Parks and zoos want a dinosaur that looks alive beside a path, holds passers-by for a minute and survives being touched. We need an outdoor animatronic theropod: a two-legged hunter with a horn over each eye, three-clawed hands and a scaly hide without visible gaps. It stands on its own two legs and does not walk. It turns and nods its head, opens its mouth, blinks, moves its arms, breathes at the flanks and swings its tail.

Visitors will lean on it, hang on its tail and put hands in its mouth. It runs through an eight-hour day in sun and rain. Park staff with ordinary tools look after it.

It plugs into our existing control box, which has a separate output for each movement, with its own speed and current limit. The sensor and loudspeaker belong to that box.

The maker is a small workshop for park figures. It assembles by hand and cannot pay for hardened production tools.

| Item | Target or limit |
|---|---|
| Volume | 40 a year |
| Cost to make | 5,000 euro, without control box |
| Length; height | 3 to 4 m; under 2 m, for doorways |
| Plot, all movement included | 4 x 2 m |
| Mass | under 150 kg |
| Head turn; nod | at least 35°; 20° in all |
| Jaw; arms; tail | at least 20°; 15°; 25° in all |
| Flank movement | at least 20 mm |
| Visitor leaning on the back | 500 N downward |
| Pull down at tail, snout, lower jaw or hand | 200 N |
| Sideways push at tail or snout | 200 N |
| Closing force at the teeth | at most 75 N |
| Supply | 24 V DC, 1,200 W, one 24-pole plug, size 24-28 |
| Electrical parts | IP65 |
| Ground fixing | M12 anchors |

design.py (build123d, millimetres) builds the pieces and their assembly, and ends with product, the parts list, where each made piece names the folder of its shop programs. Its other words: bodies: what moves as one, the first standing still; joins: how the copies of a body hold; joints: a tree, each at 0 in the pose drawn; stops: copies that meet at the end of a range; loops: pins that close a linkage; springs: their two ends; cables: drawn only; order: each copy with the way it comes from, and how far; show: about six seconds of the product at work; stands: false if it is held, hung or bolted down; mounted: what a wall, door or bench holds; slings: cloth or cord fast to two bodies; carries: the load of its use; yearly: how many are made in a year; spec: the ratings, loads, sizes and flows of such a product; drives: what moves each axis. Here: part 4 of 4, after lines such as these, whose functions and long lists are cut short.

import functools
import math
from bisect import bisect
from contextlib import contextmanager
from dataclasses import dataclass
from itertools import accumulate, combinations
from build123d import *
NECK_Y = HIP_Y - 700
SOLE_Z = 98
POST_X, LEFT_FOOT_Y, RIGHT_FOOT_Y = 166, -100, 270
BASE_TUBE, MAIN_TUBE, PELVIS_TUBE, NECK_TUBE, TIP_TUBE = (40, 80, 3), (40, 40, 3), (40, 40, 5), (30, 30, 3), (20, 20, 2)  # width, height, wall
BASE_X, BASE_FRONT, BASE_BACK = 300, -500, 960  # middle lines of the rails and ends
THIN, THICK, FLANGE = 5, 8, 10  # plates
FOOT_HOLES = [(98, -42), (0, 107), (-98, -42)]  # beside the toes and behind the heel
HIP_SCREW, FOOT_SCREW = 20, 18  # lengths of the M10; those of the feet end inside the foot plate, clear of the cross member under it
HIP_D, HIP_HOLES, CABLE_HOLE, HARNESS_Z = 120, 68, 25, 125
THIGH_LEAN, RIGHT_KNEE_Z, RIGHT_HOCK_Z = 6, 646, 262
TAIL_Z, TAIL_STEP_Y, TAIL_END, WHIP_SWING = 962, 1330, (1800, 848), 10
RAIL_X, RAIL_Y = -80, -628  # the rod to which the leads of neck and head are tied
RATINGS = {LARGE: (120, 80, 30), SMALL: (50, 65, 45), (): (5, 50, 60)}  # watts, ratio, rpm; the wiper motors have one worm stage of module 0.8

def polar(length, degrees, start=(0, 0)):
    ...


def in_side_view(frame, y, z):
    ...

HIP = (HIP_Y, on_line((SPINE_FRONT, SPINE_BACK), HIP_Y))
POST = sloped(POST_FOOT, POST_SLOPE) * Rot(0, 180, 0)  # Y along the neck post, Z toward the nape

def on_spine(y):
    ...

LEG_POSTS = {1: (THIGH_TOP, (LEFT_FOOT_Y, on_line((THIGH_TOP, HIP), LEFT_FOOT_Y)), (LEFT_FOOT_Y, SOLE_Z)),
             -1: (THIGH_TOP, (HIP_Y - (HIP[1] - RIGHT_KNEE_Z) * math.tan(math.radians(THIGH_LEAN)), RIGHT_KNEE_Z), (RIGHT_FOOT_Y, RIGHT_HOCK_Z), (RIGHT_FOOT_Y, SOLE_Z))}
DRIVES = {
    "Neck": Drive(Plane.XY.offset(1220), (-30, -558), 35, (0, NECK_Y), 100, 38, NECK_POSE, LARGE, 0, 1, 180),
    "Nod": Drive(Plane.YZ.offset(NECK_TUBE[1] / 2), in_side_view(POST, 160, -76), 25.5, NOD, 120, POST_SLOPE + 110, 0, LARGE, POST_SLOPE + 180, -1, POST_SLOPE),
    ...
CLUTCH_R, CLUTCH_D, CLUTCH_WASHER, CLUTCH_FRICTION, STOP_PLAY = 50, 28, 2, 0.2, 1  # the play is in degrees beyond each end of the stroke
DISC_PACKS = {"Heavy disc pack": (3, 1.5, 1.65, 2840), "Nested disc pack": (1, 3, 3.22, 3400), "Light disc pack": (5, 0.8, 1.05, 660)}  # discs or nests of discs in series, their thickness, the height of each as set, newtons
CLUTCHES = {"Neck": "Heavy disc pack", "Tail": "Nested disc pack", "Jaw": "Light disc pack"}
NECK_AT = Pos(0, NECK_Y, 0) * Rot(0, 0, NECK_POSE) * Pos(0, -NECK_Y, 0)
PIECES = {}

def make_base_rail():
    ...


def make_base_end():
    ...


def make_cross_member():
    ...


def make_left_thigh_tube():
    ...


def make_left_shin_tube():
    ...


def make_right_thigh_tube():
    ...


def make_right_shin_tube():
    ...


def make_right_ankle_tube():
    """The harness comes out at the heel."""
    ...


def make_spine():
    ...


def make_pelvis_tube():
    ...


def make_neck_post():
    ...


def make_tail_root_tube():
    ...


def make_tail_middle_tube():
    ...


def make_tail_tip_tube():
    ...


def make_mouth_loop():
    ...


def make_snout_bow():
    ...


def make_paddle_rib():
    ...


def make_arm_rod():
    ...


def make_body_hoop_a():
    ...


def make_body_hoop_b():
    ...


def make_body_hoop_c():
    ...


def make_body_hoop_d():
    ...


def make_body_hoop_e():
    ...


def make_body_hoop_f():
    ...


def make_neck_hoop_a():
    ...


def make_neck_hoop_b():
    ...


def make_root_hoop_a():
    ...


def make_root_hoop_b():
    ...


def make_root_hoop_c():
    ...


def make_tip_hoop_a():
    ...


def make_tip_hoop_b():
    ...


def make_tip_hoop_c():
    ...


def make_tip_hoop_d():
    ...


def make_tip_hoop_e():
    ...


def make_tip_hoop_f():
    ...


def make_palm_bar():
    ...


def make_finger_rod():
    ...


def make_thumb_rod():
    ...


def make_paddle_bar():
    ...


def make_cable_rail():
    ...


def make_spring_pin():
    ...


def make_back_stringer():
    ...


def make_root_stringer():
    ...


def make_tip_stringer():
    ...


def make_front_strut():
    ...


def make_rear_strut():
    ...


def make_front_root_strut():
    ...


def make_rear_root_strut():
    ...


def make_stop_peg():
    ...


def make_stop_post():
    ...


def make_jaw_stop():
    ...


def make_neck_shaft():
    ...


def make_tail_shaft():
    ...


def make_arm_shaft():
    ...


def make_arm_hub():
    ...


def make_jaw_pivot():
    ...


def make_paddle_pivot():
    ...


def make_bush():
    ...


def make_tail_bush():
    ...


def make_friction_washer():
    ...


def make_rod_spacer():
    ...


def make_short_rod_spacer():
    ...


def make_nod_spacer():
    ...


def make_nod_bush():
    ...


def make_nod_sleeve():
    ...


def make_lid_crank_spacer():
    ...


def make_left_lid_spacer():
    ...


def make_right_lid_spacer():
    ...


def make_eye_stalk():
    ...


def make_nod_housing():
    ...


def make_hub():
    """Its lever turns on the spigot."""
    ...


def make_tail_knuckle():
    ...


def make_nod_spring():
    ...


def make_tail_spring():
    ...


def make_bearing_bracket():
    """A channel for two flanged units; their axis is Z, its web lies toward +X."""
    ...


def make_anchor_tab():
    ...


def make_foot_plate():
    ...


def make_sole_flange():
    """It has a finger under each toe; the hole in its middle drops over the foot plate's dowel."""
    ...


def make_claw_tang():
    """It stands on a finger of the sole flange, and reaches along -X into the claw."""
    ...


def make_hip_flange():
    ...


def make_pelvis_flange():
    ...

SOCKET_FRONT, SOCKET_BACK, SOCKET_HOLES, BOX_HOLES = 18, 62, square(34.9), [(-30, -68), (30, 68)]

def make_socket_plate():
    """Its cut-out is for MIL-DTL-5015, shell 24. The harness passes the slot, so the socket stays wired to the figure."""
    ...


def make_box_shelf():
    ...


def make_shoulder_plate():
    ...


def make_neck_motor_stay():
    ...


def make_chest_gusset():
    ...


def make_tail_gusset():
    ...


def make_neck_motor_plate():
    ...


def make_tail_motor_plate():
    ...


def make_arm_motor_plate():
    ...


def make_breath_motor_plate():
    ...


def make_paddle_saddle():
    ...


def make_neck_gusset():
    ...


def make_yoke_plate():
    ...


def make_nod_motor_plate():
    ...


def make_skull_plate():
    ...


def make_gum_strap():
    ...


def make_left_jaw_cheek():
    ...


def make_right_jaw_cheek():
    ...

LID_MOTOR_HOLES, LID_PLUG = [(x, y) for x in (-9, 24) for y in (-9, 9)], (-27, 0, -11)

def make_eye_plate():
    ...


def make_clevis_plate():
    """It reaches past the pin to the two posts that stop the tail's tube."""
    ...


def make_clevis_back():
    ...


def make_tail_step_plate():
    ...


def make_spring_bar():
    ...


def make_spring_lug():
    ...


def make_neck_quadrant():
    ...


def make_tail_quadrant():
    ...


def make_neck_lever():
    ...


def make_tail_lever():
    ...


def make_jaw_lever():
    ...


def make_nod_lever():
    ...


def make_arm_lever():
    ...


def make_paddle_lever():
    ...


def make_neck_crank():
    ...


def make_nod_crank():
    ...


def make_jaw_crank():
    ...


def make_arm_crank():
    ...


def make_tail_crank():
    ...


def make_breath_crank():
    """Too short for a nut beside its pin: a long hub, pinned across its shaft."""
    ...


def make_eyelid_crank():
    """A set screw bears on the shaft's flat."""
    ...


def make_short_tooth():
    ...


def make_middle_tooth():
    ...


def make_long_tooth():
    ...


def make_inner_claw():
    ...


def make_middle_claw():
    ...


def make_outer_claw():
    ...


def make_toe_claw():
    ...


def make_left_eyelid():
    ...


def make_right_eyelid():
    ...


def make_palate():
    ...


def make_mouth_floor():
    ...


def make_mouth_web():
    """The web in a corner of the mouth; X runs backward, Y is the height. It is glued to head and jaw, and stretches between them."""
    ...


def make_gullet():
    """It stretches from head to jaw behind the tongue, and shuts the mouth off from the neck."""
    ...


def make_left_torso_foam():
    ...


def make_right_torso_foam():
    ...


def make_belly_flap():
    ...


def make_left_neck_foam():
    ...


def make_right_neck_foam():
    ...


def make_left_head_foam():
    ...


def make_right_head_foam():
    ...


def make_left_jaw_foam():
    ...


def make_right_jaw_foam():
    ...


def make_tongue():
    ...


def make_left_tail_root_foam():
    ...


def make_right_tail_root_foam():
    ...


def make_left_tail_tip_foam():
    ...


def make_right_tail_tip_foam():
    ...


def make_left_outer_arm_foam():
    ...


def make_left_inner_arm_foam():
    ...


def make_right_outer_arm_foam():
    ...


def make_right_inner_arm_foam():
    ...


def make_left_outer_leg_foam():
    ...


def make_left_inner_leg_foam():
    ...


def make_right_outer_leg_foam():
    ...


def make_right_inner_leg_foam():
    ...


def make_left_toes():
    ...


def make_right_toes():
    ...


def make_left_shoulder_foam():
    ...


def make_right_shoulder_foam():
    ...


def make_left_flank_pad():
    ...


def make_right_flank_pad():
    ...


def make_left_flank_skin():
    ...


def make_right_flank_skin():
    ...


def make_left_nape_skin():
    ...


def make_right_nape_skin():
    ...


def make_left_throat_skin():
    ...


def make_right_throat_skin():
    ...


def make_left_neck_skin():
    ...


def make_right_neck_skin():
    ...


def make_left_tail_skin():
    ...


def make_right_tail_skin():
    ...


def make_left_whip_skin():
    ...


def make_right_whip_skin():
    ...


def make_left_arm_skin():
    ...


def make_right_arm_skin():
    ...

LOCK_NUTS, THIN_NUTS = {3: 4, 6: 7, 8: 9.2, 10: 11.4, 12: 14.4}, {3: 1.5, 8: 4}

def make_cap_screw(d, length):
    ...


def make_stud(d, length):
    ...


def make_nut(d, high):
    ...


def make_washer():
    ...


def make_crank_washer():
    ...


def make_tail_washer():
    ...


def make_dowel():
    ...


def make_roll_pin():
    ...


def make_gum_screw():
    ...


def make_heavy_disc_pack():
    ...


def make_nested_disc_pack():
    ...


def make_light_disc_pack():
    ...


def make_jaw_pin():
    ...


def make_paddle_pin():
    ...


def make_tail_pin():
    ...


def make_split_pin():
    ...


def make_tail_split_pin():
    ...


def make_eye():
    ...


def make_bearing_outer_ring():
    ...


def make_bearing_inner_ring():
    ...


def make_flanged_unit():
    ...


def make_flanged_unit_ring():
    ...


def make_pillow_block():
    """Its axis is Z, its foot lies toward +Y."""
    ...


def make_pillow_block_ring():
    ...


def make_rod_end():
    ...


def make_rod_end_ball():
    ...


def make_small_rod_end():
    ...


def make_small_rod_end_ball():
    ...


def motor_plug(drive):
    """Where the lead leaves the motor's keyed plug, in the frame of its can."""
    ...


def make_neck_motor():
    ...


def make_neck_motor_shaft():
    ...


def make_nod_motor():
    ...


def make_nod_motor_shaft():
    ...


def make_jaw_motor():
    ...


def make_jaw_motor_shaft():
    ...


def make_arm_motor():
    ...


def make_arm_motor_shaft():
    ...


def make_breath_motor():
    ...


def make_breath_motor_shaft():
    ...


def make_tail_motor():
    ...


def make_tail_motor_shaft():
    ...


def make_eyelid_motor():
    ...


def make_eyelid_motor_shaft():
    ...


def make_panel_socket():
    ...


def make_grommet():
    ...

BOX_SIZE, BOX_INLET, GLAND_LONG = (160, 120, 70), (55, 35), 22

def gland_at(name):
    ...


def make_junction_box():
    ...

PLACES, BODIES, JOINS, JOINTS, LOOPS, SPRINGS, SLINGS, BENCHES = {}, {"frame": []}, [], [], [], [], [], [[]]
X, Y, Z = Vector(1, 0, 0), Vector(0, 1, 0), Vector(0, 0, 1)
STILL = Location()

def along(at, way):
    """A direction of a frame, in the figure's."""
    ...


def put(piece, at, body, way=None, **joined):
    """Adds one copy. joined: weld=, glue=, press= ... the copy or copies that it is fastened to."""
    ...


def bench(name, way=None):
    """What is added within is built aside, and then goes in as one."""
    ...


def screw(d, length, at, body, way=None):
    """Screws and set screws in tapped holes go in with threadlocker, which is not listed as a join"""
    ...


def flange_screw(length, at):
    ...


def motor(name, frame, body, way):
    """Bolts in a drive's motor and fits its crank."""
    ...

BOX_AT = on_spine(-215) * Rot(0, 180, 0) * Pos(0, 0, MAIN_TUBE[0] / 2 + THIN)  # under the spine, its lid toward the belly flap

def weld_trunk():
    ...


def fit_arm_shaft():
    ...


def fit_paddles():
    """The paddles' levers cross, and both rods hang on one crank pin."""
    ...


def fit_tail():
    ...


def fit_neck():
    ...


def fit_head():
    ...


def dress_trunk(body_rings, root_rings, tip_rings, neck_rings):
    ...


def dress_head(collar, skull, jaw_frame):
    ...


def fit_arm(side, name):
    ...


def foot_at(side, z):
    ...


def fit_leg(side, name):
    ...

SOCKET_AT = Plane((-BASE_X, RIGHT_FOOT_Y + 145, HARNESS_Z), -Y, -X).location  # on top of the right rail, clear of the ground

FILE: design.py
def weld_base():
    middle, inside = BASE_TUBE[1] / 2, BASE_X - BASE_TUBE[0] / 2
    front = put("Base end", Pos(-BASE_X, BASE_FRONT, middle), "frame")
    rails = [put("Base rail", Pos(side * BASE_X, y, middle) * Rot(0, 0, side * 90), "frame", X * side * 60, weld=front) for side, y in ((1, BASE_FRONT), (-1, BASE_BACK))]
    put("Base end", Pos(BASE_X, BASE_BACK, middle) * Rot(0, 0, 180), "frame", Y * 60, weld=rails)
    for side, y, rail in ((1, LEFT_FOOT_Y, rails[0]), (-1, RIGHT_FOOT_Y, rails[1])):
        member = put("Cross member", Pos(side * inside, y, middle) * Rot(0, 0, 90 + 90 * side), "frame", Z * 100, weld=rails)
        seat = put("Foot plate", foot_at(side, BASE_TUBE[1]), "frame", Z * 30, weld=member)
        put("Dowel", foot_at(side, BASE_TUBE[1]), "frame", Z * 30, press=seat)
        for tab_y in (BASE_FRONT + 90, BASE_BACK - 90):
            put("Anchor tab", Pos(side * inside, tab_y, 0) * Rot(0, 0, 90 + 90 * side), "frame", Z * 100, weld=rail)
    put("Socket plate", SOCKET_AT, "frame", Z * 100, weld=rails[1])


def put_together():
    weld_base()
    with bench("figure", Z * 100):
        body_rings = weld_trunk()
        motor("Tail", STILL, "frame", [Vector(*polar(74, DRIVES["Tail"].slot)), Y * -348, X * 360])
        motor("Neck", STILL, "frame", X * -320)
        fit_arm_shaft()
        fit_paddles()
        root_rings, tip_rings = fit_tail()
        put("Junction box", BOX_AT, "frame", [Z * -70, Y * -115, X * 320])
        for point in BOX_HOLES:
            screw(4, 8, BOX_AT * Pos(*point, 3), "frame")
        neck_rings = fit_neck()
        skull, jaw_frame = fit_head()
        dress_head(dress_trunk(body_rings, root_rings, tip_rings, neck_rings), skull, jaw_frame)
        for side, name in ((1, "Left"), (-1, "Right")):
            fit_arm(side, name)
            fit_leg(side, name)
    for side in (1, -1):
        for point in FOOT_HOLES:
            flange_screw(FOOT_SCREW, foot_at(side, SOLE_Z) * Pos(*point))
    put("Panel socket", SOCKET_AT * Pos(0, 0, THIN), "frame", X * -80)
    for point in SOCKET_HOLES:
        screw(3, 8, SOCKET_AT * Pos(*point, THIN + 3), "frame")


def copies(name, piece):
    return [at * piece for at in PLACES[name]]


def from_the_root(joints, body="frame"):
    return [joint for first in joints if first["on"] == body for joint in (first, *from_the_root(joints, first["moves"]))]


def slip(name):
    """N m at which a joint's clutch lets go: 57 for the neck, 68 for the tail; 13 for the jaw, which is 60 N at its hindmost teeth."""
    return 2 * CLUTCH_FRICTION * DISC_PACKS[CLUTCHES[name]][3] * CLUTCH_R / 1000 if name in CLUTCHES else math.inf


def rated(joint, name):
    """A drive's figures at its joint, at mid stroke. Its driver allows twice the rated current or more, and its worm holds the pose."""
    drive = DRIVES[name]
    gain = drive.lever / drive.crank
    steady, peak = (round(min(times * drive.torque * gain, slip(name)), 1) for times in (1, 2))
    return {"joint": joint, "by": [f"{name} motor-1", f"{name} motor shaft-1"], "rated": steady, "peak": peak, "speed": round(6 * RATINGS[drive.size][2] / gain)}


# ---- Cables
HARNESS_D, LEAD_D, LID_LEAD_D, CABLE_BEND = 14, 7, 5, 3.4  # the bends' radius is in diameters
LOOP_FEET = {"Nod": (-795, 1150), "Jaw": (-768, 1130), "Eyelid": (-773, 1130)}  # (y, z) where each lead rises into its loop at the neck


def cable(d, *runs):
    """Each run is (body, corners), held by cable ties; from one run to the next the cable hangs in a slack loop."""
    points = []
    for body, *corners in runs:
        corners = [Vector(point) for point in corners]
        ways = [(b - a).normalized() for a, b in zip(corners, corners[1:])]
        rounded = [(corners[0], ways[0])]
        for point, before, after in zip(corners[1:], ways, ways[1:]):
            back = CABLE_BEND * d * math.tan(math.radians(before.get_angle(after) / 2))
            rounded += [(point - before * back, before), (point + after * back, after)]
        frame = STILL if body == "frame" else NECK_AT
        points += [[body, list((frame * Pos(point)).position), list(along(frame, way))] for point, way in (*rounded, (corners[-1], ways[-1]))]
    return {"d": d, "finish": "black rubber", "through": points}


def leaving(at, way, length):
    return [at.position, (at * Pos(way * length)).position]


def from_box(name, length):
    return leaving(BOX_AT * gland_at(name) * Pos(0, 0, GLAND_LONG), Z, length)


def to_plug(name, length):
    drive = DRIVES[name]
    return leaving(drive.at(drive.motor, 0, drive.can) * Pos(*motor_plug(drive)), X, length)[::-1]


def by_spine(x, height, *places):
    return [(on_spine(y) * Pos(x, 0, height)).position for y in places]


def to_neck(name, lane):
    """Up from the box, along the cable rail, and up again beside the neck's bearings."""
    x, start = RAIL_X + lane * (LEAD_D + 1), from_box(name, 34)
    return "frame", *start, (start[1].X, start[1].Y, 1072 + 9 * lane), (x, -285, 1072), *by_spine(x, 14, -335, -620), (x, -720, 1122), (x, *LOOP_FEET[name]), (x, LOOP_FEET[name][0], 1170)


def to_head(nape):
    """Up the right of the neck post."""
    return "neck", (nape - 43, NECK_Y, 1316 + 2 * nape), *((x, *in_side_view(POST, y, nape)) for x, y in ((-26, 50 + nape), (-26, 215), (-50, 245)))


def cables():
    """The harness is drawn into the right leg before the foam goes on."""
    inlet = leaving(BOX_AT * Pos(BOX_INLET[0], BOX_SIZE[1] / 2 + GLAND_LONG, BOX_INLET[1]), Y, 50)[::-1]
    lid, ankle_y = DRIVES["Eyelid"], RIGHT_FOOT_Y - 9
    return [cable(HARNESS_D, ("frame", *leaving(SOCKET_AT * Pos(0, 0, THIN - SOCKET_BACK), -Z, BASE_X + THIN - SOCKET_BACK - POST_X), (-POST_X, ankle_y, HARNESS_Z),
                              (-POST_X, ankle_y, RIGHT_HOCK_Z + 9), (-POST_X, *LEG_POSTS[-1][1]), (-POST_X, *polar(102, 90 - THIGH_LEAN, HIP)), inlet[0] - along(BOX_AT, Z * 156), *inlet)),
            cable(LEAD_D, ("frame", *from_box("Tail", 34), (136, -196, 874), (92, -150, 874), *to_plug("Tail", 60))),
            cable(LEAD_D, ("frame", *from_box("Arm", 30), (-132, -320, 974), *to_plug("Arm", 39))),
            cable(LEAD_D, ("frame", *from_box("Breath", 50), (-152, -238, 1060), (-112, -300, 1105), *to_plug("Breath", 44))),
            cable(LEAD_D, ("frame", *from_box("Neck", 30), (132, -300, 1020), *by_spine(24, -10, -330, -450), (84, -572, 1115), *to_plug("Neck", 40))),
            cable(LEAD_D, to_neck("Nod", -1), ("neck", (-70, -782, 1262), (-62, -790, 1285), *to_plug("Nod", 45))),
            cable(LEAD_D, to_neck("Jaw", 0), to_head(9), ("head", (-56, -955, 1570), (-40, -985, 1580), (-40, -1170, 1590), (-54, -1210, 1590), (-54, -1256, 1590), *to_plug("Jaw", 36))),
            cable(LID_LEAD_D, to_neck("Eyelid", 1), to_head(17), ("head", (-56, -948, 1580), (-40, -980, 1590), (-54, -1090, 1590), *leaving(lid.at(lid.motor) * Pos(LID_PLUG), -X, 27)[::-1]))]


put_together()

if __name__ == "__main__":
    assembly = Compound(children=[
        *copies("Base end", make_base_end()),  # Base end
        *copies("Base rail", make_base_rail()),  # Base rail
        *copies("Cross member", make_cross_member()),  # Cross member
        *copies("Foot plate", make_foot_plate()),  # Foot plate
        *copies("Dowel", make_dowel()),  # Dowel

        *copies("Anchor tab", make_anchor_tab()),  # Anchor tab
        *copies("Socket plate", make_socket_plate()),  # Socket plate
        *copies("Spine", make_spine()),  # Spine
        *copies("Body hoop a", make_body_hoop_a()),  # Body hoop a
        *copies("Body hoop b", make_body_hoop_b()),  # Body hoop b
        *copies("Body hoop c", make_body_hoop_c()),  # Body hoop c
        *copies("Body hoop d", make_body_hoop_d()),  # Body hoop d
        *copies("Body hoop e", make_body_hoop_e()),  # Body hoop e
        *copies("Body hoop f", make_body_hoop_f()),  # Body hoop f
        *copies("Bearing bracket", make_bearing_bracket()),  # Bearing bracket
        *copies("Neck motor stay", make_neck_motor_stay()),  # Neck motor stay
        *copies("Neck motor plate", make_neck_motor_plate()),  # Neck motor plate
        *copies("Chest gusset", make_chest_gusset()),  # Chest gusset
        *copies("Stop peg", make_stop_peg()),  # Stop peg
        *copies("Tail motor plate", make_tail_motor_plate()),  # Tail motor plate
        *copies("Tail gusset", make_tail_gusset()),  # Tail gusset
        *copies("Shoulder plate", make_shoulder_plate()),  # Shoulder plate
        *copies("Arm motor plate", make_arm_motor_plate()),  # Arm motor plate
        *copies("Cable rail", make_cable_rail()),  # Cable rail
        *copies("Breath motor plate", make_breath_motor_plate()),  # Breath motor plate
        *copies("Paddle saddle", make_paddle_saddle()),  # Paddle saddle
        *copies("Back stringer", make_back_stringer()),  # Back stringer
        *copies("Front strut", make_front_strut()),  # Front strut
        *copies("Rear strut", make_rear_strut()),  # Rear strut
        *copies("Box shelf", make_box_shelf()),  # Box shelf
        *copies("Pelvis tube", make_pelvis_tube()),  # Pelvis tube
        *copies("Pelvis flange", make_pelvis_flange()),  # Pelvis flange
        *copies("Tail motor", make_tail_motor()),  # Tail motor
        *copies("Tail motor shaft", make_tail_motor_shaft()),  # Tail motor shaft
        *copies("Cap screw M6x16", make_cap_screw(6, 16)),  # Cap screw M6x16
        *copies("Tail crank", make_tail_crank()),  # Tail crank
        *copies("Crank washer", make_crank_washer()),  # Crank washer
        *copies("Lock nut M8", make_nut(8, LOCK_NUTS[8])),  # Lock nut M8
        *copies("Neck motor", make_neck_motor()),  # Neck motor
        *copies("Neck motor shaft", make_neck_motor_shaft()),  # Neck motor shaft
        *copies("Neck crank", make_neck_crank()),  # Neck crank
        *copies("Arm shaft", make_arm_shaft()),  # Arm shaft
        *copies("Arm lever", make_arm_lever()),  # Arm lever
        *copies("Pillow block", make_pillow_block()),  # Pillow block
        *copies("Pillow block ring", make_pillow_block_ring()),  # Pillow block ring
        *copies("Set screw M4x4", make_stud(4, 4)),  # Set screw M4x4
        *copies("Lock nut M6", make_nut(6, LOCK_NUTS[6])),  # Lock nut M6
        *copies("Cap screw M6x20", make_cap_screw(6, 20)),  # Cap screw M6x20
        *copies("Arm motor", make_arm_motor()),  # Arm motor
        *copies("Arm motor shaft", make_arm_motor_shaft()),  # Arm motor shaft
        *copies("Arm crank", make_arm_crank()),  # Arm crank
        *copies("Rod spacer", make_rod_spacer()),  # Rod spacer
        *copies("Threaded rod M8x99", make_stud(8, 99)),  # Threaded rod M8x99
        *copies("Thin nut M8", make_nut(8, THIN_NUTS[8])),  # Thin nut M8
        *copies("Rod end", make_rod_end()),  # Rod end
        *copies("Rod end ball", make_rod_end_ball()),  # Rod end ball
        *copies("Cap screw M8x35", make_cap_screw(8, 35)),  # Cap screw M8x35
        *copies("Breath motor", make_breath_motor()),  # Breath motor
        *copies("Breath motor shaft", make_breath_motor_shaft()),  # Breath motor shaft
        *copies("Breath crank", make_breath_crank()),  # Breath crank
        *copies("Roll pin", make_roll_pin()),  # Roll pin
        *copies("Short rod spacer", make_short_rod_spacer()),  # Short rod spacer
        *copies("Paddle pivot", make_paddle_pivot()),  # Paddle pivot
        *copies("Paddle rib", make_paddle_rib()),  # Paddle rib
        *copies("Paddle bar", make_paddle_bar()),  # Paddle bar
        *copies("Paddle lever", make_paddle_lever()),  # Paddle lever
        *copies("Bush", make_bush()),  # Bush
        *copies("Threaded rod M8x60", make_stud(8, 60)),  # Threaded rod M8x60
        *copies("Paddle pin", make_paddle_pin()),  # Paddle pin
        *copies("Washer", make_washer()),  # Washer
        *copies("Split pin", make_split_pin()),  # Split pin
        *copies("Threaded rod M8x63", make_stud(8, 63)),  # Threaded rod M8x63
        *copies("Cap screw M8x50", make_cap_screw(8, 50)),  # Cap screw M8x50
        *copies("Flanged unit", make_flanged_unit()),  # Flanged unit
        *copies("Flanged unit ring", make_flanged_unit_ring()),  # Flanged unit ring
        *copies("Cap screw M10x35", make_cap_screw(10, 35)),  # Cap screw M10x35
        *copies("Lock nut M10", make_nut(10, LOCK_NUTS[10])),  # Lock nut M10
        *copies("Hub", make_hub()),  # Hub
        *copies("Tail quadrant", make_tail_quadrant()),  # Tail quadrant
        *copies("Tail root tube", make_tail_root_tube()),  # Tail root tube
        *copies("Root hoop a", make_root_hoop_a()),  # Root hoop a
        *copies("Root hoop b", make_root_hoop_b()),  # Root hoop b
        *copies("Root hoop c", make_root_hoop_c()),  # Root hoop c
        *copies("Root stringer", make_root_stringer()),  # Root stringer
        *copies("Front root strut", make_front_root_strut()),  # Front root strut
        *copies("Rear root strut", make_rear_root_strut()),  # Rear root strut
        *copies("Spring bar", make_spring_bar()),  # Spring bar
        *copies("Clevis back", make_clevis_back()),  # Clevis back
        *copies("Clevis plate", make_clevis_plate()),  # Clevis plate
        *copies("Stop post", make_stop_post()),  # Stop post
        *copies("Friction washer", make_friction_washer()),  # Friction washer
        *copies("Tail lever", make_tail_lever()),  # Tail lever
        *copies("Nested disc pack", make_nested_disc_pack()),  # Nested disc pack
        *copies("Cap screw M10x25", make_cap_screw(10, 25)),  # Cap screw M10x25
        *copies("Tail shaft", make_tail_shaft()),  # Tail shaft
        *copies("Cap screw M8x55", make_cap_screw(8, 55)),  # Cap screw M8x55
        *copies("Set screw M6x6", make_stud(6, 6)),  # Set screw M6x6
        *copies("Threaded rod M8x74", make_stud(8, 74)),  # Threaded rod M8x74
        *copies("Tail knuckle", make_tail_knuckle()),  # Tail knuckle
        *copies("Tail middle tube", make_tail_middle_tube()),  # Tail middle tube
        *copies("Tail step plate", make_tail_step_plate()),  # Tail step plate
        *copies("Tail tip tube", make_tail_tip_tube()),  # Tail tip tube
        *copies("Tip hoop a", make_tip_hoop_a()),  # Tip hoop a
        *copies("Tip hoop b", make_tip_hoop_b()),  # Tip hoop b
        *copies("Tip hoop c", make_tip_hoop_c()),  # Tip hoop c
        *copies("Tip hoop d", make_tip_hoop_d()),  # Tip hoop d
        *copies("Tip hoop e", make_tip_hoop_e()),  # Tip hoop e
        *copies("Tip hoop f", make_tip_hoop_f()),  # Tip hoop f
        *copies("Tip stringer", make_tip_stringer()),  # Tip stringer
        *copies("Tail bush", make_tail_bush()),  # Tail bush
        *copies("Tail pin", make_tail_pin()),  # Tail pin
        *copies("Tail washer", make_tail_washer()),  # Tail washer
        *copies("Tail split pin", make_tail_split_pin()),  # Tail split pin
        *copies("Tail spring", make_tail_spring()),  # Tail spring
        *copies("Junction box", make_junction_box()),  # Junction box
        *copies("Cap screw M4x8", make_cap_screw(4, 8)),  # Cap screw M4x8
        *copies("Neck quadrant", make_neck_quadrant()),  # Neck quadrant
        *copies("Neck post", make_neck_post()),  # Neck post
        *copies("Neck gusset", make_neck_gusset()),  # Neck gusset
        *copies("Spring lug", make_spring_lug()),  # Spring lug
        *copies("Neck hoop a", make_neck_hoop_a()),  # Neck hoop a
        *copies("Neck hoop b", make_neck_hoop_b()),  # Neck hoop b
        *copies("Nod motor plate", make_nod_motor_plate()),  # Nod motor plate
        *copies("Yoke plate", make_yoke_plate()),  # Yoke plate
        *copies("Nod housing", make_nod_housing()),  # Nod housing
        *copies("Nod sleeve", make_nod_sleeve()),  # Nod sleeve
        *copies("Bearing outer ring", make_bearing_outer_ring()),  # Bearing outer ring
        *copies("Bearing inner ring", make_bearing_inner_ring()),  # Bearing inner ring
        *copies("Neck lever", make_neck_lever()),  # Neck lever
        *copies("Heavy disc pack", make_heavy_disc_pack()),  # Heavy disc pack
        *copies("Neck shaft", make_neck_shaft()),  # Neck shaft
        *copies("Nod motor", make_nod_motor()),  # Nod motor
        *copies("Nod motor shaft", make_nod_motor_shaft()),  # Nod motor shaft
        *copies("Nod crank", make_nod_crank()),  # Nod crank
        *copies("Threaded rod M8x124", make_stud(8, 124)),  # Threaded rod M8x124
        *copies("Jaw pivot", make_jaw_pivot()),  # Jaw pivot
        *copies("Skull plate", make_skull_plate()),  # Skull plate
        *copies("Spring pin", make_spring_pin()),  # Spring pin
        *copies("Jaw stop", make_jaw_stop()),  # Jaw stop
        *copies("Nod lever", make_nod_lever()),  # Nod lever
        *copies("Eye plate", make_eye_plate()),  # Eye plate
        *copies("Mouth loop", make_mouth_loop()),  # Mouth loop
        *copies("Snout bow", make_snout_bow()),  # Snout bow
        *copies("Gum strap", make_gum_strap()),  # Gum strap
        *copies("Palate", make_palate()),  # Palate
        *copies("Short tooth", make_short_tooth()),  # Short tooth
        *copies("Middle tooth", make_middle_tooth()),  # Middle tooth
        *copies("Long tooth", make_long_tooth()),  # Long tooth
        *copies("Gum screw", make_gum_screw()),  # Gum screw
        *copies("Nod spacer", make_nod_spacer()),  # Nod spacer
        *copies("Left jaw cheek", make_left_jaw_cheek()),  # Left jaw cheek
        *copies("Right jaw cheek", make_right_jaw_cheek()),  # Right jaw cheek
        *copies("Mouth floor", make_mouth_floor()),  # Mouth floor
        *copies("Jaw lever", make_jaw_lever()),  # Jaw lever
        *copies("Light disc pack", make_light_disc_pack()),  # Light disc pack
        *copies("Jaw pin", make_jaw_pin()),  # Jaw pin
        *copies("Jaw motor", make_jaw_motor()),  # Jaw motor
        *copies("Jaw motor shaft", make_jaw_motor_shaft()),  # Jaw motor shaft
        *copies("Jaw crank", make_jaw_crank()),  # Jaw crank
        *copies("Cap screw M8x25", make_cap_screw(8, 25)),  # Cap screw M8x25
        *copies("Eyelid motor", make_eyelid_motor()),  # Eyelid motor
        *copies("Eyelid motor shaft", make_eyelid_motor_shaft()),  # Eyelid motor shaft
        *copies("Cap screw M3x10", make_cap_screw(3, 10)),  # Cap screw M3x10
        *copies("Eyelid crank", make_eyelid_crank()),  # Eyelid crank
        *copies("Set screw M3x6", make_stud(3, 6)),  # Set screw M3x6
        *copies("Eye stalk", make_eye_stalk()),  # Eye stalk
        *copies("Cap screw M4x12", make_cap_screw(4, 12)),  # Cap screw M4x12
        *copies("Left eyelid", make_left_eyelid()),  # Left eyelid
        *copies("Eye", make_eye()),  # Eye
        *copies("Lid crank spacer", make_lid_crank_spacer()),  # Lid crank spacer
        *copies("Threaded rod M3x76", make_stud(3, 76)),  # Threaded rod M3x76
        *copies("Thin nut M3", make_nut(3, THIN_NUTS[3])),  # Thin nut M3
        *copies("Small rod end", make_small_rod_end()),  # Small rod end
        *copies("Small rod end ball", make_small_rod_end_ball()),  # Small rod end ball
        *copies("Left lid spacer", make_left_lid_spacer()),  # Left lid spacer
        *copies("Lock nut M3", make_nut(3, LOCK_NUTS[3])),  # Lock nut M3
        *copies("Cap screw M3x30", make_cap_screw(3, 30)),  # Cap screw M3x30
        *copies("Right eyelid", make_right_eyelid()),  # Right eyelid
        *copies("Right lid spacer", make_right_lid_spacer()),  # Right lid spacer
        *copies("Cap screw M3x20", make_cap_screw(3, 20)),  # Cap screw M3x20
        *copies("Nod bush", make_nod_bush()),  # Nod bush
        *copies("Cap screw M12x90", make_cap_screw(12, 90)),  # Cap screw M12x90
        *copies("Lock nut M12", make_nut(12, LOCK_NUTS[12])),  # Lock nut M12
        *copies("Threaded rod M8x67", make_stud(8, 67)),  # Threaded rod M8x67
        *copies("Nod spring", make_nod_spring()),  # Nod spring
        *copies("Left tail tip foam", make_left_tail_tip_foam()),  # Left tail tip foam
        *copies("Right tail tip foam", make_right_tail_tip_foam()),  # Right tail tip foam
        *copies("Left tail root foam", make_left_tail_root_foam()),  # Left tail root foam
        *copies("Right tail root foam", make_right_tail_root_foam()),  # Right tail root foam
        *copies("Left neck foam", make_left_neck_foam()),  # Left neck foam
        *copies("Right neck foam", make_right_neck_foam()),  # Right neck foam
        *copies("Left torso foam", make_left_torso_foam()),  # Left torso foam
        *copies("Right torso foam", make_right_torso_foam()),  # Right torso foam
        *copies("Belly flap", make_belly_flap()),  # Belly flap
        *copies("Left whip skin", make_left_whip_skin()),  # Left whip skin
        *copies("Right whip skin", make_right_whip_skin()),  # Right whip skin
        *copies("Left tail skin", make_left_tail_skin()),  # Left tail skin
        *copies("Right tail skin", make_right_tail_skin()),  # Right tail skin
        *copies("Left neck skin", make_left_neck_skin()),  # Left neck skin
        *copies("Right neck skin", make_right_neck_skin()),  # Right neck skin
        *copies("Left flank pad", make_left_flank_pad()),  # Left flank pad
        *copies("Left flank skin", make_left_flank_skin()),  # Left flank skin
        *copies("Right flank pad", make_right_flank_pad()),  # Right flank pad
        *copies("Right flank skin", make_right_flank_skin()),  # Right flank skin
        *copies("Left nape skin", make_left_nape_skin()),  # Left nape skin
        *copies("Right nape skin", make_right_nape_skin()),  # Right nape skin
        *copies("Left throat skin", make_left_throat_skin()),  # Left throat skin
        *copies("Right throat skin", make_right_throat_skin()),  # Right throat skin
        *copies("Tongue", make_tongue()),  # Tongue
        *copies("Gullet", make_gullet()),  # Gullet
        *copies("Mouth web", make_mouth_web()),  # Mouth web
        *copies("Left jaw foam", make_left_jaw_foam()),  # Left jaw foam
        *copies("Right jaw foam", make_right_jaw_foam()),  # Right jaw foam
        *copies("Left head foam", make_left_head_foam()),  # Left head foam
        *copies("Right head foam", make_right_head_foam()),  # Right head foam
        *copies("Arm hub", make_arm_hub()),  # Arm hub
        *copies("Arm rod", make_arm_rod()),  # Arm rod
        *copies("Palm bar", make_palm_bar()),  # Palm bar
        *copies("Thumb rod", make_thumb_rod()),  # Thumb rod
        *copies("Finger rod", make_finger_rod()),  # Finger rod
        *copies("Left inner arm foam", make_left_inner_arm_foam()),  # Left inner arm foam
        *copies("Left outer arm foam", make_left_outer_arm_foam()),  # Left outer arm foam
        *copies("Left arm skin", make_left_arm_skin()),  # Left arm skin
        *copies("Cap screw M6x40", make_cap_screw(6, 40)),  # Cap screw M6x40
        *copies("Left shoulder foam", make_left_shoulder_foam()),  # Left shoulder foam
        *copies("Inner claw", make_inner_claw()),  # Inner claw
        *copies("Middle claw", make_middle_claw()),  # Middle claw
        *copies("Outer claw", make_outer_claw()),  # Outer claw
        *copies("Hip flange", make_hip_flange()),  # Hip flange
        *copies("Left thigh tube", make_left_thigh_tube()),  # Left thigh tube
        *copies("Left shin tube", make_left_shin_tube()),  # Left shin tube
        *copies("Sole flange", make_sole_flange()),  # Sole flange
        *copies("Claw tang", make_claw_tang()),  # Claw tang
        *copies("Left inner leg foam", make_left_inner_leg_foam()),  # Left inner leg foam
        *copies("Cap screw M10x20", make_cap_screw(10, HIP_SCREW)),  # Cap screw M10x20
        *copies("Left outer leg foam", make_left_outer_leg_foam()),  # Left outer leg foam
        *copies("Left toes", make_left_toes()),  # Left toes
        *copies("Toe claw", make_toe_claw()),  # Toe claw
        *copies("Right inner arm foam", make_right_inner_arm_foam()),  # Right inner arm foam
        *copies("Right outer arm foam", make_right_outer_arm_foam()),  # Right outer arm foam
        *copies("Right arm skin", make_right_arm_skin()),  # Right arm skin
        *copies("Right shoulder foam", make_right_shoulder_foam()),  # Right shoulder foam
        *copies("Right thigh tube", make_right_thigh_tube()),  # Right thigh tube
        *copies("Right shin tube", make_right_shin_tube()),  # Right shin tube
        *copies("Right ankle tube", make_right_ankle_tube()),  # Right ankle tube
        *copies("Grommet", make_grommet()),  # Grommet
        *copies("Right inner leg foam", make_right_inner_leg_foam()),  # Right inner leg foam
        *copies("Right outer leg foam", make_right_outer_leg_foam()),  # Right outer leg foam
        *copies("Right toes", make_right_toes()),  # Right toes
        *copies("Cap screw M10x18", make_cap_screw(10, FOOT_SCREW)),  # Cap screw M10x18
        *copies("Panel socket", make_panel_socket()),  # Panel socket
        *copies("Cap screw M3x8", make_cap_screw(3, 8)),  # Cap screw M3x8
    ])

AXES = {"neck turn": "Neck", "head nod": "Nod", "jaw": "Jaw", "eyelids": "Eyelid", "arms": "Arm", "breathing": "Breath", "tail": "Tail"}
product = {
    "name": "Animatronic theropod",
    "yearly": 40,
    "pieces": PIECES,
    "bodies": BODIES,
    "joins": JOINS,
    "joints": from_the_root(JOINTS),
    "loops": LOOPS,
    "springs": SPRINGS,
    "slings": SLINGS,
    "stops": [{"joint": "tail whip", "at": way * WHIP_SWING, "between": ["Tail middle tube-1", f"Stop post-{k}"]} for k, way in ((1, -1), (2, 1))],
    "drives": [rated(joint, name) for joint, name in AXES.items()],  # each motor turns one way only, and its crank's dead centres set the range
    # Supply: one rail, 24 V DC, 50 A, from the 1,200 W supply in the separate controller, by way of the socket on the base.
    # The controller has a PWM driver, a quick fuse and a park input for each motor. The driver sets the strokes a minute, holds the current at its limit, and cuts off after 2 s there.
    # The limits of neck, jaw and tail lie above the 10.4, 2.2 and 9.5 A at which their clutches slip back into place.
    # Should a driver fail, the stall current blows the fuse, and each motor has a thermal cut-out. The latching stop button drops a contactor ahead of all drivers.
    # The infrared sensor and the speaker plug into the controller. There are no brakes, encoders or fans: the worms hold the pose.
    # Harness, socket to junction box: 6 x 1.5, 6 x 1.0 and 9 x 0.5 mm2. Each lead from the box has three cores: +24 V from its driver, 0 V, park contact.
    #   motor    driver, input   strokes   rated   limit   stalled   fuse     lead
    #   neck     1               15        5.0 A   12.5 A  25 A      10 A     3 x 1.5, along the left of the spine
    #   nod      2               15        5.0 A   10 A    25 A      7.5 A    3 x 1.5, loop at the neck
    #   jaw      3               25        2.1 A   4.2 A   10.4 A    3 A      3 x 1.0, loops at neck and head
    #   eyelid   4               60        0.2 A   0.4 A   1.0 A     0.315 A  3 x 0.5, loops at neck and head
    #   arm      5               20        2.1 A   4.2 A   10.4 A    3 A      3 x 1.0
    #   breath   6               20        2.1 A   4.2 A   10.4 A    3 A      3 x 1.0
    #   tail     7               12        5.0 A   12.5 A  25 A      10 A     3 x 1.5
    "cables": cables(),
    "order": BENCHES[0],
    "show": [{"move": {"neck turn": 18, "head nod": -11, "jaw": 16, "arms": -9, "tail": 19, "breathing": -9}, "seconds": 1.5},
             {"move": {"neck turn": 37, "head nod": 0, "jaw": -7, "arms": 9, "tail": 4, "breathing": -1, "eyelids": -55}, "seconds": 1.3},
             {"move": {"neck turn": 18, "head nod": 9, "jaw": 12, "arms": -9, "tail": -9, "breathing": -9, "eyelids": 0}, "seconds": 1.5},
             {"move": dict.fromkeys(AXES, 0), "seconds": 1.5}],
    "stands": False,  # it would stand by itself, but is anchored against wind and visitors
    "mounted": [f"Anchor tab-{k}" for k in (1, 2, 3, 4)],
    "carries": [{"on": ["Back stringer-1"], "newtons": 500}],  # a visitor who leans on its back; the foam spreads the load over this rod
    "spec": {"grams": 120000,
             "volts": 24, "watts": sum(RATINGS[drive.size][0] for drive in DRIVES.values()),
             "loads": [{"on": copy, "newtons": 200, "way": [0, 0, -1]} for copy in ("Tail tip tube-1", "Mouth loop-1", "Mouth loop-2", "Palm bar-1")]  # a hand that pulls at tail, snout, jaw or arm
             + [{"on": copy, "newtons": 200, "way": [1, 0, 0]} for copy in ("Tail tip tube-1", "Mouth loop-1")]},  # or pushes tail or snout aside
}
